**Kick-off: automatic coil winding machine for ring cores**

Small coil makers want a floor-standing machine that winds fine copper wire on closed ring cores without an operator threading each one. It takes bare cores from its own store, winds them and delivers finished coils. They run short series on one shift, about 2,000 hours a year, in a dry indoor workshop. We plan to build 60 machines a year.

**The work**
- The first core is 68 mm outside, 60 mm inside and 4 mm high, with rounded edges. Bare, it weighs up to 20 g.
- The wire is 0.1 mm enamelled copper. Its spools are 64 mm in diameter and 63 mm high, with a 16 mm bore.
- A coil has up to 1,000 turns, spread evenly round the core.
- Winding runs at 1,200 turns a minute or faster.
- The handling must carry 0.15 kg.
- One filling holds at least 250 cores.

**The site**
- The machine stands within 1.2 m by 1.1 m and is no taller than 1.9 m.
- It weighs no more than 100 kg, so that two people can move it about the workshop.
- It runs from single-phase 220 V, 50 or 60 Hz, and draws no more than 850 W.
- Compressed air is available at 6 bar.
- The stop button must cut power to every motor and release the air.

**How we make it**
We have the usual special-machine workshop: welding, turning, sheet work, grinding, milling, printing and assembly. Outside firms offer casting, moulding, extrusion, forging, heat treatment, plating and painting, and catalogue suppliers cover automation parts.

# The design

## What a closed ring demands

The wire has to pass through the bore on every turn. One turn round the 4 x 4 mm wall takes about 16 mm, so 1,000 turns need 16 m of wire. A 0.1 mm wire breaks near 2 N (0.00785 mm² x 250 MPa), so every drag on it must stay well below that.

| Way to wind | Verdict |
|---|---|
| A hook pulls the wire through, turn by turn | Up to 16 m of loose tail must follow each pull, with 50 ms per turn at 1,200 turns/min. Rejected. |
| Split ring shuttle that stores the wire first | The store circles through the bore and pays off continuously. Chosen. |

## A ring that opens, then stays shut

The shuttle is 130 mm outside. Its groove is 2.15 x 2.6 mm, or 5.6 mm². The 16 m make about 40 wraps of 0.4 m, which fill some 0.6 mm². The rim passes 6 mm from the bore wall, and the slider's lug 3.5 mm.

Three rubber-tyred wheels carry the ring from inside. Lifting the top wheel by 10 mm springs the joint open. The joint parks 12° above the level because the core arrives 20 mm above its winding height.

The walls beside the wire groove are only about 0.6 mm thick, which leaves little room for a latch, so the ring's own spring closes the joint:

- **Stiffness:** EI / (3πR³) = 210,000 x 7.3 / (3π x 63³) = 0.65 N/mm.
- **Closing force:** the ends are set to overlap by 15 mm, which gives 10 N.
- **Opening force at speed:** 0.05 kg/m x (9.3 m/s)² = 4.3 N, plus about 1 N from the tyres.

The joint is a 45° scarf. A tongue, soldered to one end and free to slide in the other, lines up the ends. The scarf's V-shaped mouth also catches the start of the wire.

The servo's speed gives 3,000 x 60/25 x 24/123.2 = 1,403 turns/min before slip. The tyres drive by friction, so a light sensor counts turns at the ring itself.

## Turning and holding the core

Three 10 mm urethane rollers hold the rim. A stepper turns two of them, and the third sits on a sprung slide. One core turn takes 6.8 roller turns, or 1,360 full steps. That is 0.14 mm per step at the bore against a winding pitch of 0.19 mm, so the driver must microstep.

The clamp spring has 17 coils of 1.3 mm wire, 12 mm outside, at 1.40 N/mm. It presses with 18 N and rises to 36 N when the clamp opens. Air only opens the clamp, so supply pressure does not change the grip.

A knob sets the spring between 11 and 25 N. Its shoulder stops it 5 mm inward, and a thin nut locked on its thread behind the clamp plate stops it 5 mm outward. There the opened clamp still leaves the spring 50 − 13 − 5 = 32 mm. Without the nut it could be wound down to its solid length of about 25 mm.

## Storing 250 cores under 1.9 m

| Store | Size at the limit | Verdict |
|---|---|---|
| One stack | 250 x 4 mm on a deck at 1,048 mm reaches 2.05 m | Too tall |
| Bowl feeder | About ten part lengths, 680 mm across, beside a 520 mm cabinet and the handling's overhang | Too wide |
| Three stacks | 444 mm under each bridge, room for about 110 cores each; 91 when filled under 1.9 m, with inner rods of 486 mm | Chosen |

Blades 3 mm thick push the lowest core of each stack onto a belt. A rod hanging inside each stack stops 4.5 mm above the deck, so it holds back all but the lowest core.

## Two grippers on one carriage

A single gripper would travel 485 mm from nest to chute. Two grippers 290 mm apart need only 295 mm: the near one loads and the far one unloads. The nest raises a core by 25 mm. The carriage moves it to the head, the reach slide carries it through the open shuttle 2 mm above the rollers, and the lift lowers it.

| Axis | Needs | Has |
|---|---|---|
| Pusher | Three stacks of 91, friction 0.3 on two faces: 32 N | 104 N |
| Carriage | About 3 kg to 0.6 m/s in 0.1 s: 18 N | 0.64 N m x 2π / 0.12 m = 33 N |
| Gripper lift | Under 3 kg: 29 N | 121 N |
| Grip, against tilting | 0.15 kg centred 31 mm beyond the grip: 46 N mm | 42 N across the 2 mm flat of the core's wall: 84 N mm |
| Clamp opening | 36 N, or 43 N with the knob at its outer stop | 121 N |
| Shuttle | 0.02 kg to 9.3 m/s in 0.2 s, plus slider drag: 1.2 N | 44 N from the motor; tyre friction is the real limit |

The two-position moves use air cylinders. Servos drive the shuttle and carriage.

## Starting and ending the wire

The spool stands still and the wire rises over its end, so the wire never has to accelerate the spool. Felt sets 0.3 N of drag. The knife's rubber pad grips the tail while the nozzle draws the wire across the rim for the joint to scoop up. After cutting, two rubber washers hold the start lead and let it slip at 0.5 N. At the end a hook pulls the last lead free, while a rod keeps the core down. A stepper-driven screw sets the hook's depth.

## Pieces for 60 machines a year

This volume does not justify moulds or castings. Most pieces start as bar, plate or sheet, with shapes that a standard cutter or press brake can reach.

| Pieces | Material | Process and what it asks |
|---|---|---|
| Posts, rails | Aluminium 6063-T6 | Sawn 40 x 40 profile; straight cuts, tapped ends |
| Table, deck | Aluminium 6061-T6 | Laser-cut plate, then counterbored |
| Head plate, milled brackets, slides, fingers | Aluminium 6061-T6 | Milled, mostly in two set-ups; rounded inner corners |
| End and far panels, doors | Steel DC01 | Laser-cut, folded, powder-coated |
| Blades, fences, loop plate | Stainless 304 | Laser-cut; fences folded, loop plate's edge rounded for the wire |
| Magazine rods | Steel C45 | Turned ends, chromed |
| Guide and roller shafts | Hardened shaft steel | Ground stock; flats for set screws |
| Guide wheels | Acetal | Turned in one chucking, so bore and tyre seat agree |
| Shuttle | Wear steel, 450 HB | Turned and ground closed, then sawn and set inward |
| Knife, anvil | Tool steel O1 | Milled, working edges hardened and ground |
| Clamp spring | Spring steel | Coiled |

The shuttle's inward set must grow from zero at the joint to its greatest opposite it. An even set would leave the ring out of round when shut.

Motors, cylinders, ball rails, bearings, toothed pulleys, belts, sensors and controls are bought.

## Building it in line

Units that must return to their place sit on one round dowel and one diamond pin. Two round pins can jam when hole spacing varies by ±0.04 mm. The 4 mm diamond pin takes √(2² − 1.985² + 0.5²) − 0.5 = ±0.057 mm.

1. Join the frame, then fit the table, back panel and control plate.
2. Build the head on the bench and bolt it down. Press each spindle's first bearing on by its inner ring and the second by both rings at once, so that no press force passes through the balls.
3. Add wire feed, rotator, clamp, nest, conveyor and magazine.
4. Align the transfer to the core, then fit the screen, lines, panels and doors, and last the chute and coil tray.

One hanging loop carries the carriage's tubes and leads. The controls sit on one plate behind the doors. The clamp arm and roller block lift off upward once their screws and belts are free.

## Check against the brief

The model still lacks the interlocked hood, the last point below.

| Target | Verdict |
|---|---|
| 1,200 turns/min | To be tested: 1,403 before slip |
| 1,000 even turns | Storage met; evenness to be tested, as core slip is not measured |
| Given core and spool | Met: rollers set for 68 mm, and a 15.8 mm spindle for the 16 mm bore |
| 250 cores | Met: 3 x 91 = 273, with the inner rods kept under 1.9 m in filling. Rods of 526 mm would allow only 3 x 81 = 243 |
| 0.15 kg handled | To be tested: the grip holds it level at rest, 84 against 46 N mm, but jolts at the ends of the strokes come on top. The flow controls must keep vertical ones under 84 / (0.15 x 31) − 9.8 = 8 m/s², or wider fingers must follow the rim |
| 1.2 x 1.1 m | To be checked with the hood: about 1.05 x 0.93 m with the cable loop leaves it 0.15 and 0.17 m |
| 1.9 m high | Met without the hood, which must stay under 1.9 m too: 1.71 m at work. In filling, a 486 mm rod raised over 91 cores reaches 1,048 + 364 + 486 = 1,898 mm, so the instructions set 91 cores a stack as the limit. Where thick cores or raised levelling feet use up the last 2 mm, fewer go in: 84 a stack still give 252, at 1,870 mm. A 526 mm rod would reach 1,938 mm |
| 100 kg, movable by two | To be checked with the hood: an estimated 75 to 85 kg without it, on four castors, leaves it 15 kg |
| 220 V, 850 W | To be tested: 600 W of servos and 166 W at 24 V leave a tenth for losses at full output |
| 6 bar air | Met: cylinder forces above are taken at 6 bar, and the tightest, the grip's 84 against 46 N mm at rest, leaves room for losses in the lines |
| Stop cuts motors and air | Circuit provides it through contactor and dump valve; to be tested |

The trade-offs I accept or leave open:

- The shuttle opens twice for each coil, some 240,000 times a year at one coil a minute, and bends each time. Its bending stress when open must be worked out, and its fatigue life needs a test on the first sample. So does the wear of tyres, slider and knife over 2,000 hours.
- Anodised aluminium fingers without pads grip the finished coil with 42 N. The enamel must be checked for damage; if it is marked, the fingers need soft pads.
- The coil tray is only 190 x 90 mm, so it needs emptying long before the magazine is empty. This stays open: it needs a larger tray, or a count that halts the machine before coils spill.
- Filling a stack means loosening a collar and raising the inner rod.
- Guarding is missed. Before the machine is sold, an interlocked hood must enclose the shuttle, knife, pusher blades and the carriage with its grippers, and cut motors and air so that all are at rest before a hand can reach them; the shuttle's run-down time is still to be measured. It decides whether the hood's doors need a lock as well as a switch. Also to be worked out are the hood's frame round the hanging cable loop, and its openings for filling the stacks and for the chute.

design.py (build123d, millimetres) builds the pieces and their assembly, and ends with product, the parts list, where each made piece names the folder of its shop programs. Its other words: bodies: what moves as one, the first standing still; joins: how the copies of a body hold; joints: a tree, each at 0 in the pose drawn; couples: gears, screws, belts and cables; springs: their two ends; cables: drawn only; order: each copy with the way it comes from, and how far; show: about six seconds of the product at work; bends: pressed aside as the other moves; yearly: how many are made in a year; spec: the ratings, loads, sizes and flows of such a product; drives: what moves each axis; tools: tool points with their payload. Part 1 of 6:

FILE: design.py
"""Automatic toroidal coil winder: ring magazine, conveyor, two-gripper transfer and split-shuttle head on a profile cabinet."""

import math
from collections import defaultdict
from contextlib import contextmanager
from typing import NamedTuple

from build123d import *


X, Y, Z = Vector(1, 0, 0), Vector(0, 1, 0), Vector(0, 0, 1)


class Span(NamedTuple):
    """The room that a piece takes in the machine's layout."""

    x0: float
    x1: float
    y0: float
    y1: float
    z0: float
    z1: float
    x = property(lambda s: (s.x0 + s.x1) / 2)
    y = property(lambda s: (s.y0 + s.y1) / 2)
    z = property(lambda s: (s.z0 + s.z1) / 2)
    dx = property(lambda s: s.x1 - s.x0)
    dy = property(lambda s: s.y1 - s.y0)
    dz = property(lambda s: s.z1 - s.z0)
    place = property(lambda s: Pos(s.x, s.y, s.z))

    def but(self, **sizes):
        return self._replace(**sizes)


def polar(centre, radius, angle):
    return centre[0] + radius * math.cos(math.radians(angle)), centre[1] + radius * math.sin(math.radians(angle))


# ---------------------------------------------------------------- Standard parts
PITCH = {3: 0.5, 4: 0.7, 5: 0.8, 6: 1, 8: 1.25, 10: 1, 12: 1.25, 14: 1.5, 16: 1.5, 22: 1.5}  # ISO metric; fine from M10, as on shock absorbers and ISO 6432 cylinder noses
CLEARANCE = {3: 3.4, 4: 4.5, 5: 5.5, 6: 6.6, 8: 9}
COUNTERBORE = {3: 6.5, 4: 8, 5: 10, 6: 11, 8: 15}
CAP_HEAD = {3: 5.5, 4: 7, 5: 8.5, 6: 10, 8: 13}  # ISO 4762
NUT = {4: (7, 3.2), 5: (8, 4.7), 6: (10, 5.2), 8: (13, 6.8)}  # ISO 4032: across flats, height
THIN_NUT = {4: 2, 6: 3, 8: 4}  # ISO 4035: height
NOSE_NUT = {12: (17, 4), 16: (22, 6)}  # on an ISO 6432 nose: across flats, height
FLOAT_LENGTH, FLOAT_STUD, FLOAT_ROOM = 20, 8, 24  # floating joint M6; with its lock nut, from the start of the rod's thread
SCREW_LENGTHS = (4, 5, 6, 8, 10, 12, 16, 20, 25, 30, 35, 40, 45, 50, 55, 60, 65, 70)
BEARINGS = {"F696": (6, 15, 17, 1.2), "F688": (8, 16, 18, 1.1)}  # bore, outside, flange, flange width
BEARING_WIDTH = 5
SEATS = {kind: sizes[1] - 0.01 for kind, sizes in BEARINGS.items()}  # M7
SEAT_LEAD_IN = 0.4
PIN_GRIP = 0.03  # a pressed pin's hole is reamed so much under size
DOWEL_D, DOWEL_LENGTH = 4, 12  # ISO 2338
DIAMOND_PLAY, DIAMOND_SINK = 0.03, 0.5  # a diamond pin's head is so much under size, and starts so far short of the pin's middle
DIAMOND_LAND, DIAMOND_FLANK = 0.25, 30  # its lands' width, as a share of the diameter; degrees
SERVO_FLANGE, SERVO_PILOT, SERVO_CIRCLE, SERVO_SHAFT, SERVO_SHAFT_LENGTH, SERVO_FACE = 60, 50, 70, 14, 30, 8  # 60 frame servo
STEPPER_SIDE, STEPPER_LENGTH, STEPPER_HOLES, STEPPER_PILOT, STEPPER_SHAFT = 42.3, 60, 31, 22, 24  # NEMA 17
GT2_D, GT2_BELT_AT = 12.2, 11.5  # 20 teeth: over the teeth; hub's end to the belt's middle


class Rail(NamedTuple):
    width: float
    height: float
    pitch: float
    top: float
    block_width: float
    block_length: float
    holes: tuple


class Round(NamedTuple):
    bore: float
    stroke: float
    cap: float
    nose: float
    rod: float
    shoulder: float
    base: float
    length = property(lambda c: c.base + c.stroke)


class Compact(NamedTuple):
    bore: float
    stroke: float
    side: float
    length: float
    holes: float
    rod: float
    thread: float
    shoulder: float
    stud: float


class Guided(NamedTuple):
    bore: float
    stroke: float
    width: float
    thick: float
    height: float
    rods: float
    rod: float
    gap: float
    top = property(lambda c: c.height + c.gap + 8)


RAIL_12, RAIL_15 = Rail(12, 8, 25, 13, 27, 34.7, (15, 20)), Rail(15, 10, 40, 16, 32, 58.8, (25, 25))  # miniature rails 12 and 15 wide
PUSH_CYLINDER, FEED_CYLINDER, REACH_CYLINDER, CLAMP_CYLINDER = (Round(16, stroke, 20, 16, 6, 22, 53) for stroke in (140, 100, 80, 15))  # ISO 6432
HOOK_CYLINDER, KEEPER_CYLINDER = (Round(10, stroke, 15, 12, 4, 16, 42) for stroke in (50, 105))  # ISO 6432
OPEN_CYLINDER, STOP_CYLINDER, CUT_CYLINDER = Compact(32, 10, 45, 56, 34, 12, 8, 13, 18), Compact(25, 25, 40, 60, 28, 10, 6, 12, 7), Compact(12, 20, 25, 40, 15.5, 6, 4, 10, 4)
SMALL_LIFT, LONG_LIFT, BIG_LIFT = Guided(12, 25, 58, 26, 62, 41, 8, 3), Guided(12, 40, 58, 26, 72, 41, 8, 3), Guided(16, 20, 68, 30, 62, 46, 10, 17)
BARREL_WALLS, BRACKET = 1.4, 10  # of a pen cylinder; what an M16 nose takes under its nut

# ---------------------------------------------------------------- Cabinet
WIDTH, LENGTH, CASTOR, POST_LENGTH = 520, 800, 70, 820
PROFILE, SLOT, LIP, SLOT_DEPTH, CORE_BORE = 40, 8.2, 4.5, 12.2, 6.8  # 40 x 40 profile, slot 8
HALF, FRAME_TOP = PROFILE / 2, CASTOR + POST_LENGTH
TABLE = Span(0, WIDTH, 0, LENGTH, FRAME_TOP, FRAME_TOP + 10)
TOP = TABLE.z1
RAIL_LEVELS = (CASTOR + HALF, FRAME_TOP - HALF)
MID_HEIGHT, OPENING = CASTOR + POST_LENGTH / 2, POST_LENGTH - 2 * PROFILE
SHEET, PANEL_DEPTH, PANEL_RIM, PANEL_SCREWS = 1, 30, 12, 280
TABLE_SCREWS_X, TABLE_SCREWS_Y = (100, 420), (190, 410, 610)
PLUGS = (((428, 808), 16), ((428, 757), 32), ((119, 805), 12))  # place on the end panel, hole
GLAND_AT = (97, 171)
AIR_INLET, HOSE_ENTRY, BUSH_D = (90, 200), (430, 735), 32  # on the far panel
VENTS, VENT_LEVELS = 12, (200, 760)
DOOR_WIDTH, DOOR_HEIGHT, DOOR_DEPTH = 357, OPENING - 4, 18
HINGE_AXIS, HINGE_LEAF, HINGE_HEIGHT, HINGE_HOLES, HINGE_LEVELS = (WIDTH + 5.2, PROFILE + 1), 33, 52, 28, (256, 714)
LATCH, LATCH_SPINDLE = Span(WIDTH, WIDTH + 3, 422, 462, 434, 534), 512
DOOR_BAR = Span(WIDTH - PROFILE - 4, WIDTH - PROFILE, 375, 425, CASTOR + 4, FRAME_TOP - 4)
LATCH_REACH = WIDTH - DOOR_BAR.x0 + 0.2
DOOR_EDGE, DOOR_TONGUE = HINGE_AXIS[1] + 1 + DOOR_WIDTH, (1.5, 14, 40, 9.5)  # the near door's free edge; thickness, foot, height, reach
CONTROL_PLATE = Span(PROFILE, PROFILE + 4, 60, 440, CASTOR + 4, FRAME_TOP - 4)
CATCH_SPREAD, CATCH_LEVEL, DOOR_SWITCH_LEVEL, DIN_LEVEL, EARTH_SCREW, TABLE_EARTH = 16, 620, 690, 760, (280, 690), (250, 280)
HOSE_HOLES = {"magazine": (58, 363, 22), "nest": (401, 363, 30), "duct": (102, 510, 30), "screen": (150, 750, 18), "wire": (392, 680, 20), "head": (190, 590, 16), "clamp": (452, 486, 16)}
BELT_SLOT = Span(114, 190, 452, 472, TABLE.z0, TOP)

# ---------------------------------------------------------------- Magazine
RING_OD, RING_ID, RING_HEIGHT, RING_EDGE, STACK = 68, 60, 4, 1, 4
DECK = Span(-138, 282, 4, 250, 1036, 1048)
FOOT_BAR, FOOT_PITCH = Span(DECK.x0, DECK.x1, 6, 36, TOP, TOP + 12), 183
FOOT_SLOTS, FOOT_SLOT_LENGTH, FOOT_SCREWS = (-16, 160), 150, (45, 190)
DECK_POST_D, DECK_POSTS_X = 25, (DECK.x0 + 18, DECK.x1 - 18)
STATION_PITCH, STACK_Y = 141, 151
STATIONS = [DECK.x + k * STATION_PITCH for k in (0, -1, 1)]
ROD_D, ROD_SPREAD, ROD_Y, INNER_ROD_Y, ROD_TOP = 12, 21, 116, 128, 1538  # raised over 91 rings, the inner rod stays under 1900
BRIDGE = Span(DECK.x - 31, DECK.x + 31, 102, 162, 1492, 1518)
ROD_COLLAR = Span(DECK.x - 11, DECK.x + 11, 118, 149, BRIDGE.z1, BRIDGE.z1 + 12)
BLADE = Span(DECK.x - 14, DECK.x + 14, -20, 118, DECK.z1 + 0.4, DECK.z1 + 3.4)
BLADE_SETBACK = 2  # its nose returns past a ring that it has dragged back to the rods, and the ring drops flat
YOKE = Span(min(STATIONS) - 16, max(STATIONS) + 16, 28, 62, DECK.z0 - RAIL_12.top - 12, DECK.z0 - RAIL_12.top)
BLADE_LUG = Span(DECK.x - 4.5, DECK.x + 4.5, 29, 61, YOKE.z1, BLADE.z0)
PUSH_LUG = Span(DECK.x - 14, DECK.x + 14, 32, 46, 986, YOKE.z0)
PUSH_AXIS, PUSH_RAIL_LENGTH = 995, 200
PUSH_SHOULDER = PUSH_LUG.y1 + FLOAT_ROOM + PUSH_CYLINDER.shoulder + PUSH_CYLINDER.stroke
PUSH_HANGER = Span(DECK.x - 16, DECK.x + 16, PUSH_SHOULDER - BRACKET, PUSH_SHOULDER, 982, DECK.z0)
BUFFER_PLATE = Span(DECK.x + 32, DECK.x + 94, DECK.y0 - 4, DECK.y0, 1005, DECK.z1)
BUFFER_BLOCK = BUFFER_PLATE.but(y0=DECK.y0, y1=DECK.y0 + 12, z0=1008, z1=DECK.z0)

# ---------------------------------------------------------------- Conveyor and nest
BELT_TOP, BELT_THICK, CONVEYOR_ROLLER_D, IDLER_BORE, CONVEYOR_ENDS = 1041.5, 1.5, 28, 14, (-212, 288)
CROWN, CROWN_LENGTH, TAKE_UP = 0.3, 45, 6  # the rollers' ends fall so much, and the belt keeps to their middle; the idler's play each way
CONVEYOR_AXIS = BELT_TOP - BELT_THICK - CONVEYOR_ROLLER_D / 2
NEAR_SIDE = Span(-238, 334, DECK.y1, DECK.y1 + 8, 1005, BELT_TOP - 1)
FAR_SIDE = NEAR_SIDE.but(y0=436, y1=444, z1=1050)
BED = Span(CONVEYOR_ENDS[0] + 18, CONVEYOR_ENDS[1] - 18, NEAR_SIDE.y1, FAR_SIDE.y0, BELT_TOP - 12, BELT_TOP - BELT_THICK - 0.5)
BED_SCREWS = (-150, 34, 210)
SIDE_HANGER, SIDE_HANGER_PITCH = Span(225, 255, DECK.y1 - 16, DECK.y1, 1008, DECK.z0), -336
CONVEYOR_LEG = Span(50, 80, FAR_SIDE.y1, FAR_SIDE.y1 + 12, TOP, 1030)
GEARMOTOR_D, GEARMOTOR_PILOT, GEARMOTOR_CIRCLE = 36, 18, 28
MOTOR_BLOCK, MOTOR_WEB, MOTOR_LEG = Span(CONVEYOR_ENDS[0] - 23, CONVEYOR_ENDS[0] + 23, FAR_SIDE.y1, 482, CONVEYOR_AXIS - 18, CONVEYOR_AXIS + 18), 6, 8
MOTOR_SCREW_ROWS = 26  # so far apart, a driver passes the gear motor
COUPLING_D, COUPLING_LENGTH, COUPLING_Y, JOURNAL_D = 20, 25, FAR_SIDE.y1 + 2, 8
ROLLER_LENGTH, JOURNAL_FLAT = COUPLING_Y + 11 - NEAR_SIDE.y0, 10
NEST = (322, 350)
PLATEN = Span(310, 332, NEST[1] - 36, NEST[1] + 36, 1012, BELT_TOP - 1.5)  # raised, its deep side holds the next ring back
PLATEN_TONGUE = Span(PLATEN.x1, 358, NEST[1] - 22, NEST[1] + 22, PLATEN.z1 - 8, PLATEN.z1)  # only a ring's front slides on it: the belt carries its back, and drives it up to the stops
FINGER_NOTCH, NEST_TILT = (348, 13), 1.3  # start and width; degrees, of a ring between belt and tongue
FENCE_START, FAR_FENCE_START, STOP_WIDTH, STOP_GAP = 250, 130, 32, 51
BEAM_SPAN, BEAM_LEVEL = 132, PLATEN.z1 + RING_HEIGHT / 2  # the light beam across the nest
AIR_JET, JET_LEVEL = Span(90, 126, FAR_SIDE.y0 - 2, FAR_SIDE.y1 + 2, FAR_SIDE.z1, 1062), 1055.5
NEST_BAR = Span(NEAR_SIDE.x1, 366, NEAR_SIDE.y0, FAR_SIDE.y1, 1012, 1028)
NEST_STAND = Span(NEST[0] - 23, NEST[0] - 13, NEST[1] - 22, NEST[1] + 22, TOP, 964)
NEST_LIFT_FOOT = TOP + 4
NEST_GUARD = Span(NEST_BAR.x0 - 2, NEST_BAR.x0, 262, 310, 965, NEST_BAR.z1 - 1)

# ---------------------------------------------------------------- Winding head
CORE, CORE_LEVEL = (NEST[0], 540), 1047
SHUTTLE_D, SHUTTLE_SECTION, SHUTTLE_GROOVE, GROOVE_DEPTH = 130, 3.4, 2.15, 2.6
SHUTTLE_JOINT, SCARF, MOUTH, KERF = 12, 45, 6, 0.4  # degrees: above the level when it opens, with the gap about the carried core; of the joint's faces to the radius; of the V between them; the saw's width
SCARF_ROOT = polar((0, 0), SHUTTLE_D / 2 - GROOVE_DEPTH, -SCARF)  # where the joint crosses the groove's floor
SHUTTLE_LAP = 15  # free, the ends would lap by so much: at 0.65 N/mm they press on each other with 10 N, against 4.3 N of spinning and 1.1 N from the tyres
TONGUE_ROOT, TONGUE_NOSE, TONGUE_THICK = (2, 8), (-6, 1), 0.8  # soldered from and to; its tip, and the width there
TYRE_SQUEEZE, TYRE_BORE, ROLLER_SQUEEZE = 0.1, 18, 0.1  # the tyres are stretched 11 % onto their seats; 7200 rpm take back 2 %
SLIDER_AT, SLIDER_LUG, SLIDER_HORN, BEAD = 129, 2.5, 6, (0.8, 0.5)  # degrees, parked at the stop pin; over the rim; from the middle; width and height
SHUTTLE = (281, CORE_LEVEL)
GUIDE_D, GUIDE_SEAT, GUIDE_LENGTH, GUIDE_FACE, TYRE_WIDTH = 24, 20, 12.8, 2.8, SHUTTLE_SECTION + 0.2
GUIDE_CIRCLE = SHUTTLE_D / 2 - SHUTTLE_SECTION - GUIDE_D / 2 + TYRE_SQUEEZE
REAR_GUIDE, LOW_GUIDE, TOP_GUIDE = (polar(SHUTTLE, GUIDE_CIRCLE, angle) for angle in (165, 272, 75))
HEAD = Span(122, 281, 490, 505, TOP, 1195)
HEAD_LOBE = (298, 1014)
HEAD_SCREWS, HEAD_DOWELS = (140, 205, 275), (170, 240)
SPARE_HOLES = ((162, 1068), (178, 1082))
HOUSING_D, HOUSING_FLANGE, HOUSING_CIRCLE, HOUSING_LENGTH, HOUSING_FACE = 20, 36, 28, 42, 6
GUIDE_SHAFT_LENGTH, SHAFT_D, FLAT = 92, 6, 0.5
CORD_D, CORD_PULLEY, MOTOR_PULLEY, CORD_LINES = 3, 25, 60, (470, 464, 458)  # pitch diameters; the belts' planes
CORD_IDLER = (328, 1030)
IDLER_WIDTH, IDLER_SHIM = 7.8, 0.5  # it has 0.3 of end play between the flanges of two bearings, whose inner rings meet on a shim
IDLER_FACE = CORD_LINES[0] + IDLER_SHIM / 2 + BEARING_WIDTH
SHUTTLE_MOTOR = (128, 845)
SERVO_HANGER = Span(SHUTTLE_MOTOR[0] - 34, SHUTTLE_MOTOR[0] + 34, 434, 444, 811, TABLE.z0)
OPEN_RAIL_X, OPEN_RAIL_LENGTH, OPEN_BLOCK_LEVEL = 257, 75, 1112
OPEN_BRACKET = Span(232, HEAD.x1, 444, HEAD.y0, 1160, 1171)
OPEN_SETTING = 8  # free thread over the arm: the rod is turned in it to set the tyres' squeeze, 1.25 a turn, and locked by its nut
OPEN_ARM = Span(238, 307, 459, HEAD.y0 - RAIL_12.top, 1082, OPEN_BRACKET.z1 - OPEN_CYLINDER.shoulder - OPEN_CYLINDER.stroke - OPEN_SETTING)
STOP_AXIS, STOP_PIN = (210, 1130), polar(SHUTTLE, SHUTTLE_D / 2 + 3, 143)
STOP_BRACKET = Span(174, 232, 440, HEAD.y0, 1108, 1152)
STOP_ARM_FACE, STOP_PIN_LENGTH = STOP_BRACKET.y0 + STOP_CYLINDER.shoulder, 60
LOOP_FACE, LOOP_THICK, LOOP_EDGE, LOOP_STUDS = CORE[1] + GUIDE_FACE + 0.5, 2, 1.5, ((258, 1062), (252, 1030))
MARK_SENSORS = {"joint": polar(SHUTTLE, SHUTTLE_D / 2 - SHUTTLE_SECTION / 2, 205), "slider": polar(SHUTTLE, SHUTTLE_D / 2 + 1.5, 235)}
COUNTER = Span(HEAD.x1, HEAD.x1 + 11, HEAD.y0 + 1, 520, 1058, 1079)
DUCT = Span(HEAD.x0 - 40, HEAD.x0, HEAD.y0, HEAD.y0 + 40, 915, HEAD.z1)

# ---------------------------------------------------------------- Wire tools
COLUMN = Span(269, 281, HEAD.y1, 590, 1100, 1298)
TOOL_TOP = Span(226, 364, 533, 579, COLUMN.z1, COLUMN.z1 + 8)
TOOL_SHELF = Span(COLUMN.x1, 346, 500, 568, 1192, 1204)
SHELF_STEP = TOOL_SHELF.but(y1=538, z1=TOOL_SHELF.z0 + NOSE_NUT[12][1])  # room for the nose nuts
COVER_HEIGHT, STEPPER_PLAY = 25, 1
DEPTH_MOTOR, DEPTH_SCREW = (247, 556), (327, 556)
DEPTH_BLOCK = Span(DEPTH_SCREW[0] - 11, DEPTH_SCREW[0] + 21, DEPTH_SCREW[1] - 11, DEPTH_SCREW[1] + 11, 1272, TOOL_TOP.z0)
DEPTH_TOP, DEPTH_LENGTH, DEPTH_LEAD, DEPTH_FORK, DEPTH_NUT = 1323, 135, 2, (1244, 1249), 15
DEPTH_RANGE = (TOOL_SHELF.z1 + DEPTH_NUT - DEPTH_FORK[0], 20)  # it finds its zero on a sensor before the nut meets the shelf, and rises for cores up to 24 high
DEPTH_HOME, DEPTH_SENSOR_D, DEPTH_SENSOR_LENGTH, DEPTH_GAP = (DEPTH_SCREW[0] - 19, DEPTH_SCREW[1]), 8, 40, 0.5  # the gap is left with the nut on the shelf
FORK_LUG = (-2, 11, 25)  # the sensor's target: from and to along the fork, and its reach aside
ROD_OFFSET, HOOK_AXIS, KEEPER_AXIS = 19, (301, 524.5), (318, 510.5)
HOOK_ROD, KEEPER_ROD = ((x + ROD_OFFSET, y) for x, y in (HOOK_AXIS, KEEPER_AXIS))
HOOK_TOP = DEPTH_FORK[1] + HOOK_CYLINDER.stroke + 5
BLOCK_SETTING = THIN_NUT[4] + 1
BLOCK_TOP = TOOL_SHELF.z1 - HOOK_CYLINDER.shoulder - BLOCK_SETTING
HOOK_BLOCK = Span(HOOK_AXIS[0] - 7, HOOK_ROD[0] + 7, HOOK_AXIS[1] - 6, HOOK_AXIS[1] + 6, BLOCK_TOP - 12, BLOCK_TOP)
KEEPER_FOOT, KEEPER_LENGTH = CORE_LEVEL + RING_HEIGHT / 2 + 0.5 + KEEPER_CYLINDER.stroke, 150
CUT_AXIS, CUT_TRAVEL, CUT_PAD, PAD_SQUEEZE = (306, 1122), CUT_CYLINDER.stroke - 0.5, (5, 5, 10), 0.6
CUT_BRACKET = Span(COLUMN.x1, 319, 581, 589, 1100, 1150)
ANVIL, ANVIL_FACE, ANVIL_WINDOW = Span(CUT_AXIS[0] - 13, CUT_AXIS[0] + 13, 531, CUT_BRACKET.y0, 1115, 1143), 535, 11
KNIFE = Span(298, ANVIL.x1, ANVIL_FACE + CUT_TRAVEL, CUT_BRACKET.y1 - CUT_CYLINDER.shoulder, CUT_AXIS[1] - 6, CUT_AXIS[1] + 6)  # from its edge back
KNIFE_EDGE, KNIFE_LAND = 310.4, 0.3
NIP_D, NIP_THICK = 8, 2  # two rubber washers, which the wire wedges between
NIP = Vector(KNIFE.x0 + NIP_D / 2, KNIFE.y0 + 2, 1119)
NOZZLE_DROP, LIFT_LEAN, NOZZLE_LENGTH = 5, 5, 66  # degrees: of the nozzle in its head, and of the lift, so that the tip sinks from over the groove to beside the rim
NOZZLE_AIM = Vector(0, *polar((0, 0), 1, 180 + NOZZLE_DROP))
NOZZLE_WAY = NOZZLE_AIM.rotate(Axis.X, LIFT_LEAN)
NOZZLE_ROOT = Vector(325, CORE[1] + FEED_CYLINDER.stroke, 1126) - NOZZLE_WAY * NOZZLE_LENGTH
LEAN = Pos(NOZZLE_ROOT) * Rot(LIFT_LEAN, 0, 0) * Pos(-NOZZLE_ROOT)  # lift, head and felt clamp are sized upright, and then leaned
WIRE_HEAD = Span(NOZZLE_ROOT.X - 4, 353, 696, 760, 1111.5, 1131.5)
WIRE_LIFT, WIRE_LIFT_FOOT = (342, 732), WIRE_HEAD.z0 - LONG_LIFT.top - LONG_LIFT.stroke
FEED_FOOT = Span(302, 360, 706, 762, TOP + RAIL_12.top, TOP + RAIL_12.top + 12)
FEED_AXIS, FEED_SHOULDER = (310, FEED_FOOT.z), FEED_FOOT.y0 - FLOAT_ROOM - FEED_CYLINDER.shoulder - FEED_CYLINDER.stroke
FEED_BRACKET = Span(FEED_AXIS[0] - 18, FEED_AXIS[0] + 18, FEED_SHOULDER, FEED_SHOULDER + BRACKET, TOP, FEED_FOOT.z + 13)
WIRE_STAND = Span(WIRE_LIFT[0] - 23, WIRE_LIFT[0] - 13, 722, 760, FEED_FOOT.z1, 1064)
FELT_CLAMP = Span(WIRE_HEAD.x0 + 1, WIRE_HEAD.x0 + 27, WIRE_HEAD.y1 - 24, WIRE_HEAD.y1 - 2, WIRE_HEAD.z1, WIRE_HEAD.z1 + 8)
FELT_PLATE = FELT_CLAMP.but(z0=FELT_CLAMP.z1, z1=FELT_CLAMP.z1 + 5)
GUIDE_ARM = Span(180, 196, 705, 872, 1066, 1084)
GUIDE_ROD_Y = 862
BENT = {"Wire guide rod": (6, 25, [(40, 8), (274, 94), (42, 0)]), "Hook": (4, 6, [(198, 140), (3, 0)])}  # diameter, bend radius, (straight, bend)
SPOOL, SPOOL_BORE, SPINDLE_LENGTH = (240, 740), 16, 55  # it stands still, and the wire rises over its end to the eyelet
EYELET_D, EYELET_ARM = 6, Span(GUIDE_ARM.x0, SPOOL[0] + 10, SPOOL[1] - 12, SPOOL[1] + 12, GUIDE_ARM.z1, GUIDE_ARM.z1 + 4)

# ---------------------------------------------------------------- Core rotator and clamp
ROLLER_D, ROLLER_HEIGHT, ROLLER_FLANGE, ROLLER_SHAFT_LENGTH = 10, 18, 16, 61
ROLLER_A, ROLLER_C, ROLLER_B = (polar(CORE, (RING_OD + ROLLER_D) / 2 - ROLLER_SQUEEZE, angle) for angle in (-105, -28, 116))
ROLLER_BLOCK = Span(300, 392, 486, 533, 1019.8, 1039.8)
FLATS = {"Guide shaft": [(0, 14.5), (61, 69), (85.5, GUIDE_SHAFT_LENGTH)], "Roller shaft": [(45, ROLLER_SHAFT_LENGTH)]}  # from, to
PITCH_MOTOR = (352, 461)
ROTATOR_STAND = Span(378, ROLLER_BLOCK.x1, 462, 520, TOP, ROLLER_BLOCK.z0)
BLOCK_SEAT = ROTATOR_STAND.but(y0=470)  # where the roller block lies on it
PITCH_PLATE = Span(328, ROTATOR_STAND.x0, 437, 492, 984, 994)
CLAMP_PLATE = Span(398, 498, 520, 520 + BRACKET, TOP, 1008)
CLAMP_RAIL_X, CLAMP_BLOCK_Y, CLAMP_RESERVE = 446, 570, 2  # on a core, the piston stands so far off its end
CLAMP_BED = Span(CLAMP_RAIL_X - 12, CLAMP_RAIL_X + 12, CLAMP_PLATE.y1, 612, 936, 960)
CLAMP_SLIDE = Span(400, 496, CLAMP_PLATE.y0 + CLAMP_CYLINDER.shoulder + 4, 592, CLAMP_BED.z1 + RAIL_12.top, 1004)
CLAMP_AXIS, KNOB_AXIS, MICROMETER_AXIS = (412, 986), (CLAMP_RAIL_X, 986), (484, 994)
CLAMP_ARM = Span(ROLLER_B[0] - 12, 426, 563, CLAMP_SLIDE.y1, ROLLER_BLOCK.z0, ROLLER_BLOCK.z1)
ARM_SEAT = CLAMP_SLIDE.but(x1=CLAMP_ARM.x1, y0=CLAMP_PLATE.y0 + CLAMP_CYLINDER.shoulder + CLAMP_RESERVE + FLOAT_ROOM, z1=CLAMP_ARM.z0)
KNOB_D, KNOB_FACE, KNOB_LENGTH, KNOB_THREAD, KNOB_RELIEF = 34, 476, 64, 42, 6.4
KNOB_NUT = KNOB_FACE + KNOB_LENGTH - 1 - THIN_NUT[8]  # it stops the knob 5 outward, before the spring can go solid; the knob's shoulder stops it 5 inward
SPRING_OD, SPRING_WIRE, SPRING_FITTED, SPRING_FREE, SPRING_COILS, SPRING_SEAT = 12, 1.3, 50, 63, 17, CLAMP_SLIDE.y0 + 3  # 18 N as set, 11 to 25 by the knob
SPRING_POCKET, POCKET_LEAD_IN = SPRING_OD + 1, 1  # the spring's washer runs into the pocket as the clamp opens

# ---------------------------------------------------------------- Transfer
BEAM, BEAM_PLAY = Span(535, 550, 339, 796, 919, 948), 1.5
MOTOR_PLATE = Span(503, 515, 345, 440, 908, 972)
TRANSFER_PULLEYS, TRANSFER_LEVEL, TRANSFER_PULLEY_D, TRANSFER_BELT_X = (384, 774), 940, 37, 527  # 5M, 24 teeth
BEAM_SPACER = Span(MOTOR_PLATE.x1, BEAM.x0, MOTOR_PLATE.y0, MOTOR_PLATE.y0 + 14, 921, BEAM.z1)
BEAM_TIE = Span(MOTOR_PLATE.x1, BEAM.x0, 414, 440, 926, BEAM.z1)
BEAM_FOOT, BEAM_FOOT_PITCH = Span(468, BEAM.x0, 442, 470, TOP, BEAM.z1), 276
TRANSFER_STROKE, OVERTRAVEL, TRANSFER_BLOCK_Y, TRANSFER_RAIL_LENGTH = (-100, 195), 3, 520, 370
TRANSFER_RANGE = (TRANSFER_STROKE[0] - OVERTRAVEL, TRANSFER_STROKE[1] + OVERTRAVEL)
CARRIER_NECK, END_BUFFER, BUFFER_LEVEL = 26, 10, 895  # the buffers meet the carrier, under the carriage and 5 before it reaches the rail's end
END_STOP = Span(BEAM.x0, BEAM.x1, 368, TRANSFER_BLOCK_Y + TRANSFER_RANGE[0] - CARRIER_NECK - END_BUFFER, BUFFER_LEVEL - 8, BEAM.z0)
CARRIER = Span(526, 636, 464, TRANSFER_BLOCK_Y + CARRIER_NECK, BEAM.z0 - RAIL_15.top - 12, BEAM.z0 - RAIL_15.top)
LIFT = (600, 485)
LIFT_STAND = Span(LIFT[0] - 26, LIFT[0] + 26, LIFT[1] + 15, LIFT[1] + 25, CARRIER.z1, 962)
BELT_ARM, ARM_LEG = Span(516, 573, 506, 556, CARRIER.z1, 970), 12
HOME_FLAG = Span(BELT_ARM.x1 - ARM_LEG - 2, BELT_ARM.x1 - ARM_LEG, BELT_ARM.y0, BELT_ARM.y0 + 26, BEAM.z0, BEAM.z0 + 14)  # 2 from the home sensor, which is sure of steel at 3.2
TRANSFER_BELT, TOOTH_PITCH, TOOTH_GROOVE, CLAMPED_TEETH = (10, 2), 5, (3.2, 2.1), 8  # width and back; 5M; width and depth; four of each end
BELT_BACK = TRANSFER_LEVEL + TRANSFER_PULLEY_D / 2 + TRANSFER_BELT[1]
BELT_CLAMP = BELT_ARM.but(x1=539, z0=BELT_BACK - 8, z1=BELT_BACK)
REACH_BASE = Span(552, 712, 463, 534, CARRIER.z1 + BIG_LIFT.top + BIG_LIFT.stroke, CARRIER.z1 + BIG_LIFT.top + BIG_LIFT.stroke + 12)
REACH_RAIL_Y, REACH_RAIL_LENGTH, REACH_BLOCK_X = 518, 150, 680
REACH_AXIS = (482, 1046)
GRIP_LEVEL, GRIPPERS_Y = CORE_LEVEL + BIG_LIFT.stroke, (NEST[1], NEST[1] + 290)
CROSS_BAR = Span(574, 588, GRIPPERS_Y[0] - 14, GRIPPERS_Y[1] + 14, GRIP_LEVEL - 15, GRIP_LEVEL + 15)
REACH_SETTING, NUT_POCKET = THIN_NUT[6] + 1, (15, 6)  # the rod floats in the cross bar until its two nuts are drawn up; these also set the reach
REACH_SHOULDER = CROSS_BAR.x1 + REACH_SETTING + REACH_CYLINDER.shoulder
REACH_BRACKET = Span(REACH_SHOULDER - BRACKET, REACH_SHOULDER, 463, 501, REACH_BASE.z1, 1058)
REACH_ARM = Span(CROSS_BAR.x1, 704, 468, 534, 1063, 1073)
REACH_RISER = Span(REACH_BLOCK_X - 16, REACH_BLOCK_X + 16, REACH_RAIL_Y - 14, REACH_RAIL_Y + 14, REACH_BASE.z1 + RAIL_12.top, REACH_ARM.z0)
GRIPPER = Span(496, 564, NEST[1] - 14, NEST[1] + 14, GRIP_LEVEL - 23, GRIP_LEVEL + 23)
GRIPPER_PAD = GRIPPER.but(x0=GRIPPER.x1, x1=CROSS_BAR.x0, z0=CROSS_BAR.z0, z1=CROSS_BAR.z1)
JAW, JAW_STROKE = Span(465, 486, NEST[1] - 5, NEST[1] + 5, GRIP_LEVEL + 14, GRIP_LEVEL + 23), 5
JAW_GRIP = JAW_STROKE - 0.5  # the fingers meet the core before the jaws end their stroke
FINGER_TIP, FINGER_GAP = 430.5, RING_HEIGHT + 2 * JAW_GRIP
FINGER_HOLDER = Span(456, 484, JAW.y0, JAW.y1, GRIP_LEVEL + 15, 1124)

# ---------------------------------------------------------------- Outfeed, behind the head
CHUTE_FOOT, CHUTE_SLOPE = (284, GRIPPERS_Y[1] + TRANSFER_STROKE[1], TOP + 6), 35
CHUTE_LENGTH, CHUTE_WIDTH, CHUTE_WALL = 190, 80, 25
CHUTE_BRACKET = Span(350, 400, 765, CHUTE_FOOT[1] - CHUTE_WIDTH / 2, TOP, 982)
COIL_TRAY, TRAY_BACK, TRAY_FOAM = Span(110, 300, LENGTH, LENGTH + 90, 800, 845), 82, 10

# ---------------------------------------------------------------- Screen and tower
SCREEN_BOX = Span(132, 190, 584, 854, 1296, 1486)
SCREEN_POST = (160, SCREEN_BOX.y)
SCREEN, SCREEN_CUT = Span(SCREEN_BOX.x1, SCREEN_BOX.x1 + 6, 610, 810, 1318, 1464), (192, 138)  # 7 inch panel
BUTTONS_Y, BUTTONS = 832, {"Green": (1450, 16), "Red": (1413, 16), "Yellow": (1372, 22), "Stop": (1326, 22)}  # level, hole
TOWER, TOWER_D, TOWER_POLE, TOWER_BASE, TOWER_LAMP = (160, 820), 50, 72, 56, 42
SCREEN_FOOT = Span(SCREEN_BOX.x0, 180, SCREEN_BOX.y - HALF, SCREEN_BOX.y + HALF, SCREEN_BOX.z0 + SHEET, SCREEN_BOX.z0 + SHEET + 10)
TOWER_BLOCK = Span(SCREEN_BOX.x0, 178, TOWER[1] - 18, TOWER[1] + 18, SCREEN_BOX.z1 - SHEET - 10, SCREEN_BOX.z1 - SHEET)

# ---------------------------------------------------------------- Controls: width, height, depth, and places (y, z) on the plate
MODULES = {"PLC": (150, 90, 80, [(160, 620)]), "Power supply": (100, 160, 32, [(370, 610)]), "Servo drive": (46, 160, 130, [(110, 420), (175, 420)]),
           "Stepper driver": (34, 110, 76, [(260, 420), (315, 420)]), "Mains filter": (44, 64, 30, [(100, 230)]), "Air unit": (90, 140, 48, [(385, 400)]), "Valve manifold": (250, 76, 52, [(290, 210)])}
DIN_UNITS = {"Breaker": (36, 82, 72, 104), "Contactor": (45, 78, 86, 148), "Safety relay": (23, 99, 112, 186),
             "Motor terminals": (40, 48, 44, 222), "Terminal row": (100, 48, 44, 296), "Earth block": (70, 48, 44, 384)}  # the last is y
VALVES, VALVE_PORTS, PORT_D, PORT_DEPTH, DIN_LENGTH = 15, 24, 4.1, 8, 340


# ================================================================ Features
PIECES, PLACES, COPIES, HOLES, TAPS, SLOTS, SHEETS = {}, defaultdict(list), {}, defaultdict(dict), defaultdict(list), defaultdict(list), {}
ALUMINIUM, STAINLESS, STEEL = "aluminium 6061-T6", "stainless steel 304", "steel C45"
ANODISED, DARK, WHITE = "aluminium", "#3c4048 anodised aluminium", "#deddd5 paint"


def made(name, material=ALUMINIUM, finish=ANODISED, **more):
    """Enters a piece that the shop makes."""
    PIECES[name] = {"folder": name.lower().replace(" ", "_"), "material": material, "finish": finish, **more}
    return lambda make: make


def bought(name, sold_as, material, finish, grams, **more):
    """Enters a part, or one part of a unit, that is bought."""
    PIECES[name] = {"bought": sold_as, "material": material, "finish": finish, "grams": grams, **more}
    return lambda make: make


def thread(d, start, end, male=True, pitch=None):
    return {"male": male, "d": d, "pitch": pitch or PITCH[d], "from": list(start), "to": list(end)}


def at(point, z=Z, x=None):
    """A place with its z axis, and its x axis, along these directions."""
    return Location(Plane(point, x_dir=x or (Y if abs(z.X) > 0.9 else X), z_dir=z))


def datum(name):
    """Lets a piece's features be given in layout sizes while it lies about its own origin."""
    return Locations(PLACES[name][0].inverse())


def block(span, mode=Mode.ADD):
    with Locations(span.place):
        Box(span.dx, span.dy, span.dz, mode=mode)


def boss(point, way, d, length, mode=Mode.ADD):
    with Locations(at(point, way)):
        Cylinder(d / 2, length, align=(Align.CENTER, Align.CENTER, Align.MIN), mode=mode)


def bore(point, way, d, depth):
    boss(point, way, d, depth, Mode.SUBTRACT)


def blind(point, way, d, depth):
    """A hole that ends in the drill's point."""
    add(at(point, way) * revolve(Plane.XZ * outline([(0, 0), (d / 2, 0), (d / 2, depth), (0, depth + 0.3 * d)]), Axis.Z, mode=Mode.PRIVATE), mode=Mode.SUBTRACT)


def bearing_seat(kind, point, way, length):
    """A reamed seat right through, with a lead-in at both mouths."""
    r, c = SEATS[kind] / 2, SEAT_LEAD_IN
    section = [(0, 0), (r + c, 0), (r, c), (r, length - c), (r + c, length), (0, length)]
    add(at(point, way) * revolve(Plane.XZ * outline(section), Axis.Z, mode=Mode.PRIVATE), mode=Mode.SUBTRACT)


def outline(corners):
    """A sketch through corners (u, v), or (u, v, radius) where one is rounded."""
    with BuildSketch() as sketch:
        Polygon(*[c[:2] for c in corners], align=None)
        for radius in {c[2] for c in corners if len(c) > 2}:
            fillet([sketch.vertices().sort_by_distance((*c[:2], 0))[0] for c in corners if c[2:] == (radius,)], radius)
    return sketch.sketch


def pad(axis, start, end, sketch, mode=Mode.ADD):
    """Extrudes a sketch, or a list of corners, along an axis. It is drawn in (y, z), (x, z) or (x, y)."""
    plane, way = {"X": (Plane.YZ.offset(start), X), "Y": (Plane.XZ.offset(-start), Y), "Z": (Plane.XY.offset(start), Z)}[axis]
    add(extrude(plane * (outline(sketch) if isinstance(sketch, list) else sketch), end - start, dir=way, mode=Mode.PRIVATE), mode=mode)


def bevelled(u0, u1, v0, v1, c):
    return [(u0 + c, v0), (u1 - c, v0), (u1, v0 + c), (u1, v1 - c), (u1 - c, v1), (u0 + c, v1), (u0, v1 - c), (u0, v0 + c)]


def rounded(u0, u1, v0, v1, r):
    return [(u0, v0, r), (u1, v0, r), (u1, v1, r), (u0, v1, r)]


def plate(span, axis, c=1.0, mode=Mode.ADD):
    """A block whose four edges along the axis are chamfered."""
    x, y, z = span[0:2], span[2:4], span[4:6]
    ends, u, v = {"X": (x, y, z), "Y": (y, x, z), "Z": (z, x, y)}[axis]
    pad(axis, *ends, bevelled(*u, *v, c), mode)


def slot(centre, length, width, angle=0):
    with BuildSketch() as sketch, Locations(centre):
        SlotOverall(length, width, rotation=angle)
    return sketch.sketch


def hexagon(across):
    return [polar((0, 0), across / math.sqrt(3), 60 * k) for k in range(6)]


def turned(profile, mode=Mode.ADD):
    """Revolves corners (r, z) about z."""
    add(revolve(Plane.XZ * outline(profile), Axis.Z, mode=Mode.PRIVATE), mode=mode)


def tube(outside, inside, z0, z1):
    turned([(inside / 2, z0), (outside / 2, z0), (outside / 2, z1), (inside / 2, z1)])


def bar(d, length, c=0.5):
    turned([(0, 0), (d / 2 - c, 0), (d / 2, c), (d / 2, length - c), (d / 2 - c, length), (0, length)])


def loop(wheels):
    """The line of a belt round wheels (u, v, radius), given counter-clockwise."""
    runs = []
    for (u0, v0, r0), (u1, v1, r1) in zip(wheels, wheels[1:] + wheels[:1]):
        side = math.degrees(math.atan2(v1 - v0, u1 - u0) - math.acos((r0 - r1) / math.hypot(u1 - u0, v1 - v0)))
        runs.append((polar((u0, v0), r0, side), polar((u1, v1), r1, side), side))
    with BuildLine() as line:
        for (a, b, side), (c, _, after), wheel in zip(runs, runs[1:] + runs[:1], wheels[1:] + wheels[:1]):
            Line(a, b)
            ThreePointArc(b, polar(wheel, wheel[2], side + (after - side) % 360 / 2), c)
    return line.wire()


def flat_belt(wheels, thick):
    return Face(loop([(u, v, r + thick) for u, v, r in wheels]), [loop(wheels)])


def folded(name, t, corners, flanges):
    """Sheet of thickness t on z = 0; flanges {edge: outside height} fold up square, at a radius of t, from the counter-clockwise corners' edges."""
    SHEETS[name] = (t, corners, flanges)
    pad("Z", 0, t, corners)
    for k, height in flanges.items():
        a, b = Vector(corners[k][:2]), Vector(corners[(k + 1) % len(corners)][:2])
        with BuildSketch() as section:
            with Locations((0, 2 * t)):
                Circle(2 * t)
                Circle(t, mode=Mode.SUBTRACT)
            Rectangle(2 * t, 2 * t, align=Align.MIN, mode=Mode.INTERSECT)
            with Locations((t, 2 * t)):
                Rectangle(t, height - 2 * t, align=Align.MIN)
        along = (b - a).normalized()
        add(extrude(Plane(a, x_dir=along.cross(Z), z_dir=-along) * section.sketch, (b - a).length, dir=along, mode=Mode.PRIVATE))


def tray(name, width, height, flanges, t=SHEET):
    """A sheet of these outside sizes; its edges count from the lower one."""
    left, right, low, high = (size / 2 - 2 * t * (k in flanges) for size, k in ((width, 3), (width, 1), (height, 0), (height, 2)))
    folded(name, t, [(-left, -low), (right, -low), (right, high), (-left, high)], flanges)


def wall(solid, point, way, r):
    """How far the metal reaches from a point, on four lines at radius r."""
    ends = []
    for angle in (40, 130, 220, 310):
        start = (at(point, way) * Pos(*polar((0, 0), r, angle))).position
        hits = sorted(t for hit, normal in solid.find_intersection_points(Axis(start, way)) if normal.dot(way) > 0 and (t := (hit - start).dot(way)) > 0.05)
        ends += hits[:1]
    return max(ends, default=0)

def screw_holes(p, name):
    """Drills, sinks, reams and taps the holes that the layout's screws and dowels ask of this piece."""
    blank, TAPS[name] = p.part, []
    for kind, d, point, way, depth in HOLES[name].values():
        if kind == "tapped":
            r, core, metal = d / 2, (d - PITCH[d]) / 2, wall(blank, point, way, 0.49 * d)
            drilled = math.ceil(2 * (depth + 1.8 * PITCH[d])) / 2
            through = metal < drilled + 0.6 * core + 1.5 or "bought" in PIECES[name] and metal < depth
            if "bought" in PIECES[name]:
                depth = min(depth, metal)
                section = [(0, -0.01), (r, -0.01), (r, depth), (0, depth)]
            elif through:
                depth = metal
                section = [(0, -0.6), (r, -0.6), (r, depth + 0.1), (0, depth + 0.1)]
            else:
                section = [(0, -0.6), (r, -0.6), (r, depth), (core, depth), (core, drilled), (0, drilled + 0.6 * core)]
            TAPS[name].append((d, point, way, depth, through))
        elif kind in ("pressed", "reamed"):
            r, metal = (d - PIN_GRIP * (kind == "pressed")) / 2, wall(blank, point, way, 0.49 * d)
            section = [(0, -0.01), (r, -0.01), *([(r, metal + 0.01), (0, metal + 0.01)] if metal < depth + 5 else [(r, depth), (0, depth + 0.6 * r)])]
        else:
            r, wide = CLEARANCE[d] / 2 if d in CLEARANCE else d / 2 + 0.25, COUNTERBORE.get(d, 0) / 2
            back = -wall(blank, point, -way, wide) - 0.1 if kind == "sunk" else 0
            section = {"plain": [(0, -0.01), (r, -0.01)], "sunk": [(0, back), (wide, back), (wide, 0), (r, 0)], "flat": [(0, 0), (1.12 * d, 0), (r, 1.12 * d - r)]}[kind] + [(r, depth + 0.01), (0, depth + 0.01)]
        revolve(at(point, way) * (Plane.XZ * outline(section)), Axis(point, way), mode=Mode.SUBTRACT)
    for d, seat, play, grip in SLOTS[name]:
        for width, depth in ((CLEARANCE[d], grip), (COUNTERBORE[d], -wall(blank, seat.origin, -seat.z_dir, COUNTERBORE[d] / 2))):
            extrude(seat * slot((0, 0), width + 2 * play, width), depth, mode=Mode.SUBTRACT)


# ================================================================ Placing and fastening
BODIES, BODY_OF, JOINS, ORDER, STEPS_OF, FASTENERS = defaultdict(list), {}, [], [], {}, {}
OPEN_GROUPS = [ORDER]


def copy_of(name, place, body):
    PLACES[name].append(place)
    copy = f"{name}-{len(PLACES[name])}"
    COPIES[copy], BODY_OF[copy], STEPS_OF[copy] = place, body, OPEN_GROUPS[-1]
    BODIES[body].append(copy)
    return copy


def step(copies, way, travel, steps=None, **more):
    (OPEN_GROUPS[-1] if steps is None else steps).append({"put": list(copies), **({"from": [round(v, 4) for v in way], "travel": travel} if way else {}), **more})


def put(name, place, way=Z, travel=40, body="frame", **more):
    """Sets a copy in its place, which it reaches from this way."""
    copy = copy_of(name, place.place if isinstance(place, Span) else place, body)
    step([copy], way, travel, **more)
    return copy


def unit(parts, place, way=Z, travel=40, **more):
    """Sets the parts of one bought unit: (name, body) or (name, body, shift within the unit)."""
    copies = [copy_of(name, place * shift[0] if shift else place, body) for name, body, *shift in parts]
    step(copies, way, travel, **more)
    return copies


@contextmanager
def aside(name, way=Z, travel=40, **more):
    """What is put inside is built on the bench, and then goes in as one."""
    OPEN_GROUPS.append(steps := [])
    yield
    OPEN_GROUPS.pop()
    OPEN_GROUPS[-1].append({"group": name, "steps": steps})
    step([f"@{name}"], way, travel, **more)


def join(a, b, how):
    JOINS.append([a, b, how])


def hole(copy, kind, d, point, way, depth):
    """Asks a hole of a copy's piece."""
    local = Plane(COPIES[copy].inverse() * at(point, way))
    holes, key = HOLES[copy.rpartition("-")[0]], (kind, d, *(round(v, 2) + 0 for v in (*local.origin, *local.z_dir)))
    holes[key] = (kind, d, local.origin, local.z_dir, max(depth, holes[key][4] if key in holes else 0))


def fastener(kind, d, length=None):
    title, standard = {"cap": ("Cap screw", "ISO4762"), "button": ("Button screw", "ISO7380"), "flat": ("Countersunk screw", "ISO10642"), "set": ("Set screw", "ISO4026"),
                       "nut": ("Nut", "ISO4032"), "thin": ("Thin nut", "ISO4035")}[kind]
    size = f"M{d}x{length}" if length else f"M{d}"
    FASTENERS[f"{title} {size}"], PIECES[f"{title} {size}"] = (kind, d, length), {"bought": f"{standard} {size}"}
    return f"{title} {size}"


def screws(d, points, way, grip, through, into, head="cap", sunk=False, length=None, body=None, way_in=None, play=None):
    """Screws that pass through grip of these copies and enter the last one at these points; way_in: their moves, from the place outward.
    With play, their heads lie in slots that let a belt be tensioned so far each way."""
    length, copies = length or next(n for n in SCREW_LENGTHS if n >= grip + 1.5 * d), []
    for point in map(Vector, points):
        seat = point - way * grip
        for k, copy in enumerate(through):
            if play and not k:
                SLOTS[copy.rpartition("-")[0]].append((d, Plane(COPIES[copy].inverse() * at(seat, way, play)), play.length, grip))
                continue
            hole(copy, "plain" if k else "flat" if head == "flat" else "sunk" if sunk else "plain", d, seat, way, grip)
        if into:
            hole(into, "tapped", d, point, way, math.ceil(2 * (length - grip + 1.5 * PITCH[d])) / 2)
        copies.append(copy_of(fastener(head, d, length), at(seat, -way), body or BODY_OF[into or through[0]]))
    step(copies, None, 0, path=[list(move) for move in way_in]) if way_in else step(copies, -way, length + 2)
    return copies


def slot_screws(d, points, way, grip, through, profile, along, **more):
    """Screws into nuts that were slid along the profile's slot beforehand."""
    nuts = [copy_of(f"Slot nut M{d}", at(Vector(point) + way * LIP, -way, along), "frame") for point in points]
    step(nuts, along, POST_LENGTH, STEPS_OF[profile])
    return screws(d, points, way, grip, through, None, length=max(n for n in (*SCREW_LENGTHS, 14) if n < grip + SLOT_DEPTH - 0.5), body="frame", **more)


def set_screw(d, tip, way, metal, into, length):
    """A set screw whose point bears at tip, through so much metal."""
    hole(into, "tapped", d, Vector(tip) - way * metal, way, metal)
    return put(fastener("set", d, length), at(Vector(tip) - way * length, -way), -way, metal + 2, BODY_OF[into])


def dowels(points, way, into):
    """A dowel that locates and a diamond pin that clocks: they are pressed half their length into a copy, and stand out of it this way."""
    pins, (a, b) = [], map(Vector, points)
    for name, point in (("Dowel", a), ("Diamond pin", b)):
        hole(into, "pressed", DOWEL_D, point, -way, DOWEL_LENGTH / 2 + 2)
        pins.append(put(name, at(point - way * DOWEL_LENGTH / 2, way, b - a), way, DOWEL_LENGTH, BODY_OF[into]))
        join(pins[-1], into, "press")
    return pins


def locate(copy, pins):
    """Reamed holes in the copy that these pins locate."""
    for pin in pins:
        frame = Plane(COPIES[pin])
        hole(copy, "reamed", DOWEL_D, frame.origin + frame.z_dir * DOWEL_LENGTH / 2, frame.z_dir, DOWEL_LENGTH / 2 + 2)


def square(place, pitch_x, pitch_y, z=0):
    """Four points about a place's z axis."""
    return [(place * Pos(u * pitch_x / 2, v * pitch_y / 2, z)).position for u, v in ((-1, -1), (1, -1), (1, 1), (-1, 1))]


def circle(place, d, count, z=0, first=0):
    return [(place * Pos(*polar((0, 0), d / 2, first + 360 * k / count), z)).position for k in range(count)]


# ================================================================ Cabinet pieces
def profile_section():
    """The 40 x 40 profile: its outline and its four corner voids."""
    half_side = [(SLOT / 2, HALF), (SLOT / 2, HALF - LIP), (6.1, HALF - LIP), (6.1, HALF - 2), (11, HALF - 2), (11, 12.5), (6.3, HALF - SLOT_DEPTH)]
    quarter = [(HALF, HALF - 4), (HALF - 0.5, HALF - 2), (HALF - 2, HALF - 0.5), (HALF - 4, HALF), *half_side, *[(-u, v) for u, v in reversed(half_side)]]
    void = [(12.8, 12.8), (18.2, 12.8), (18.2, 16.6), (16.6, 18.2), (12.8, 18.2)]
    turns = [lambda u, v: (u, v), lambda u, v: (-v, u), lambda u, v: (-u, -v), lambda u, v: (v, -u)]
    return [turn(*c) for turn in turns for c in quarter], [[turn(*c) for c in void] for turn in turns]


def profile(length):
    rim, voids = profile_section()
    pad("Z", 0, length, rim)
    for void in voids:
        pad("Z", 0, length, void, Mode.SUBTRACT)
    bore((0, 0, 0), Z, CORE_BORE, length)


PROFILE_ALLOY, PROFILE_FINISH = "aluminium 6063-T6", "#b4b2aa anodised aluminium"


@made("Post", PROFILE_ALLOY, PROFILE_FINISH)
def make_post():
    with BuildPart() as p:
        profile(POST_LENGTH)
        screw_holes(p, "Post")
        for z in (HALF, POST_LENGTH - HALF):  # key holes for the rails' screws
            bore((-HALF, 0, z), X, 6, PROFILE)
            bore((0, -HALF, z), Y, 6, PROFILE)
    return p.part


@made("End rail", PROFILE_ALLOY, PROFILE_FINISH)
def make_end_rail():
    with BuildPart() as p:
        profile(WIDTH - 2 * PROFILE)
        screw_holes(p, "End rail")
    return p.part


@made("Side rail", PROFILE_ALLOY, PROFILE_FINISH)
def make_side_rail():
    with BuildPart() as p:
        profile(LENGTH - 2 * PROFILE)
        screw_holes(p, "Side rail")
    return p.part


@made("Table", finish="#565c66 anodised aluminium")
def make_table():
    with BuildPart() as p, datum("Table"):
        pad("Z", TABLE.z0, TOP, rounded(*TABLE[:4], 5))
        pad("Z", TABLE.z0, TOP, rounded(*BELT_SLOT[:4], 3), Mode.SUBTRACT)
        for x, y, d in HOSE_HOLES.values():
            bore((x, y, TABLE.z0), Z, d, TABLE.dz)
        for x in HEAD_DOWELS:
            bore((x, HEAD.y, TABLE.z0), Z, 6, TABLE.dz)
        screw_holes(p, "Table")
    return p.part


PANEL_FLANGES = {0: PANEL_RIM, 1: PANEL_DEPTH, 2: PANEL_RIM, 3: PANEL_DEPTH}


@made("End panel", "steel DC01", WHITE)
def make_end_panel():
    with BuildPart() as p:
        tray("End panel", WIDTH - 2 * PROFILE, OPENING - 2, PANEL_FLANGES)
        with datum("End panel"):
            for (x, z), d in (*PLUGS, (GLAND_AT, 16.5)):
                bore((x, 0, z), Y, d, SHEET)
        screw_holes(p, "End panel")
    return p.part


@made("Far panel", "steel DC01", WHITE)
def make_far_panel():
    with BuildPart() as p:
        tray("Far panel", WIDTH - 2 * PROFILE, OPENING - 2, PANEL_FLANGES)
        with datum("Far panel"):
            for (x, z), d in ((AIR_INLET, 16.5), (HOSE_ENTRY, BUSH_D)):
                bore((x, LENGTH, z), -Y, d, SHEET)
            for level in VENT_LEVELS:
                for k in range(VENTS):
                    pad("Y", LENGTH - SHEET, LENGTH, slot((WIDTH / 2 + 14 * (k - (VENTS - 1) / 2), level), 60, 5, 90), Mode.SUBTRACT)
        screw_holes(p, "Far panel")
    return p.part


@made("Back panel", "aluminium 5052-H32", WHITE)
def make_back_panel():
    with BuildPart() as p:
        tray("Back panel", LENGTH - 2 * PROFILE, OPENING - 2, PANEL_FLANGES)
        screw_holes(p, "Back panel")
    return p.part


@made("Near door", "steel DC01", WHITE)
def make_near_door():
    with BuildPart() as p:
        tray("Near door", DOOR_WIDTH, DOOR_HEIGHT, dict.fromkeys(range(4), DOOR_DEPTH))
        screw_holes(p, "Near door")
    return p.part


@made("Door tongue", "steel DC01", WHITE)
def make_door_tongue():
    """Welded into the near door, it reaches behind the far door's rim: the one key locks both"""
    t, foot, height, reach = DOOR_TONGUE
    with BuildPart() as p:
        folded("Door tongue", t, [(0, -height / 2), (foot, -height / 2, 2), (foot, height / 2, 2), (0, height / 2)], {3: reach})
    return p.part


@made("Far door", "steel DC01", WHITE)
def make_far_door():
    with BuildPart() as p:
        tray("Far door", DOOR_WIDTH, DOOR_HEIGHT, dict.fromkeys(range(4), DOOR_DEPTH))
        with datum("Far door"):
            pad("X", WIDTH - SHEET, WIDTH, rounded(LATCH.y0 + 5, LATCH.y1 - 5, LATCH.z0 + 11, LATCH.z1 - 11, 2), Mode.SUBTRACT)
        screw_holes(p, "Far door")
    return p.part


@made("Floor", "aluminium 5052-H32")
def make_floor():
    with BuildPart() as p:
        tray("Floor", WIDTH - 2 * PROFILE - 16, LENGTH - 2 * PROFILE, {0: PANEL_DEPTH, 2: PANEL_DEPTH})
        screw_holes(p, "Floor")
    return p.part


@made("Door bar")
def make_door_bar():
    with BuildPart() as p, datum("Door bar"):
        pad("X", *DOOR_BAR[:2], rounded(*DOOR_BAR[2:], 2))
        screw_holes(p, "Door bar")
    return p.part


@made("Control plate")
def make_control_plate():
    with BuildPart() as p, datum("Control plate"):
        pad("X", *CONTROL_PLATE[:2], rounded(*CONTROL_PLATE[2:], 5))
        screw_holes(p, "Control plate")
    return p.part


# ================================================================ Magazine pieces
def plain(name, span, axis, c=1.0):
    """A chamfered block with its screw holes."""
    with BuildPart() as p, datum(name):
        plate(span, axis, c)
        screw_holes(p, name)
    return p.part


def pillar(name, d, length):
    """A turned bar with its screw holes."""
    with BuildPart() as p:
        bar(d, length)
        screw_holes(p, name)
    return p.part


@made("Foot bar")
def make_foot_bar():
    with BuildPart() as p, datum("Foot bar"):
        plate(FOOT_BAR, "Z", 1.5)
        for x in FOOT_SLOTS:
            pad("Z", TOP + 5, FOOT_BAR.z1, slot((x, FOOT_BAR.y), FOOT_SLOT_LENGTH, COUNTERBORE[6]), Mode.SUBTRACT)
            pad("Z", TOP, FOOT_BAR.z1, slot((x, FOOT_BAR.y), FOOT_SLOT_LENGTH - COUNTERBORE[6] + CLEARANCE[6], CLEARANCE[6]), Mode.SUBTRACT)
        screw_holes(p, "Foot bar")
    return p.part


@made("Deck post", finish="bright anodised aluminium")
def make_deck_post():
    return pillar("Deck post", DECK_POST_D, DECK.z0 - FOOT_BAR.z1)


@made("Deck")
def make_deck():
    with BuildPart() as p, datum("Deck"):
        plate(DECK, "Z", 2)
        for x in STATIONS:  # ways for the blades' lugs
            pad("Z", DECK.z0, DECK.z1, slot((x, BLADE_LUG.y + PUSH_CYLINDER.stroke / 2), BLADE_LUG.dy + PUSH_CYLINDER.stroke + 12, BLADE_LUG.dx + 2, 90), Mode.SUBTRACT)
        screw_holes(p, "Deck")
    return p.part


@made("Stack rod", STEEL, "chrome")
def make_stack_rod():
    return pillar("Stack rod", ROD_D, BRIDGE.z0 - DECK.z1)


@made("Inner rod", STEEL, "chrome")
def make_inner_rod():
    """Hangs inside the stack and lets the lowest ring pass under it."""
    return pillar("Inner rod", ROD_D, ROD_TOP - DECK.z1 - RING_HEIGHT - 0.5)


@made("Bridge")
def make_bridge():
    with BuildPart() as p, datum("Bridge"):
        plate(BRIDGE, "Z", 3)
        bore((BRIDGE.x, STACK_Y, BRIDGE.z0), Z, RING_OD - 2, 5)
        bore((BRIDGE.x, INNER_ROD_Y, BRIDGE.z0), Z, ROD_D + 0.2, BRIDGE.dz)
        screw_holes(p, "Bridge")
    return p.part


@made("Rod collar")
def make_rod_collar():
    with BuildPart() as p, datum("Rod collar"):
        plate(ROD_COLLAR, "Z")
        bore((ROD_COLLAR.x, INNER_ROD_Y, ROD_COLLAR.z0), Z, ROD_D + 0.1, ROD_COLLAR.dz)
        screw_holes(p, "Rod collar")
    return p.part


@made("Blade", STAINLESS, "polished stainless steel")
def make_blade():
    with BuildPart() as p, datum("Blade"):
        pad("Z", BLADE.z0, BLADE.z1, rounded(*BLADE[:4], 1.5))
        bore((BLADE.x, STACK_Y - BLADE_SETBACK, BLADE.z0), Z, RING_OD + 1, BLADE.dz)
        screw_holes(p, "Blade")
    return p.part


@made("Blade lug")
def make_blade_lug():
    return plain("Blade lug", BLADE_LUG, "X", 0.5)


@made("Yoke")
def make_yoke():
    return plain("Yoke", YOKE, "Z")


@made("Push lug")
def make_push_lug():
    return plain("Push lug", PUSH_LUG, "Y")


@made("Push hanger")
def make_push_hanger():
    return plain("Push hanger", PUSH_HANGER, "Y")
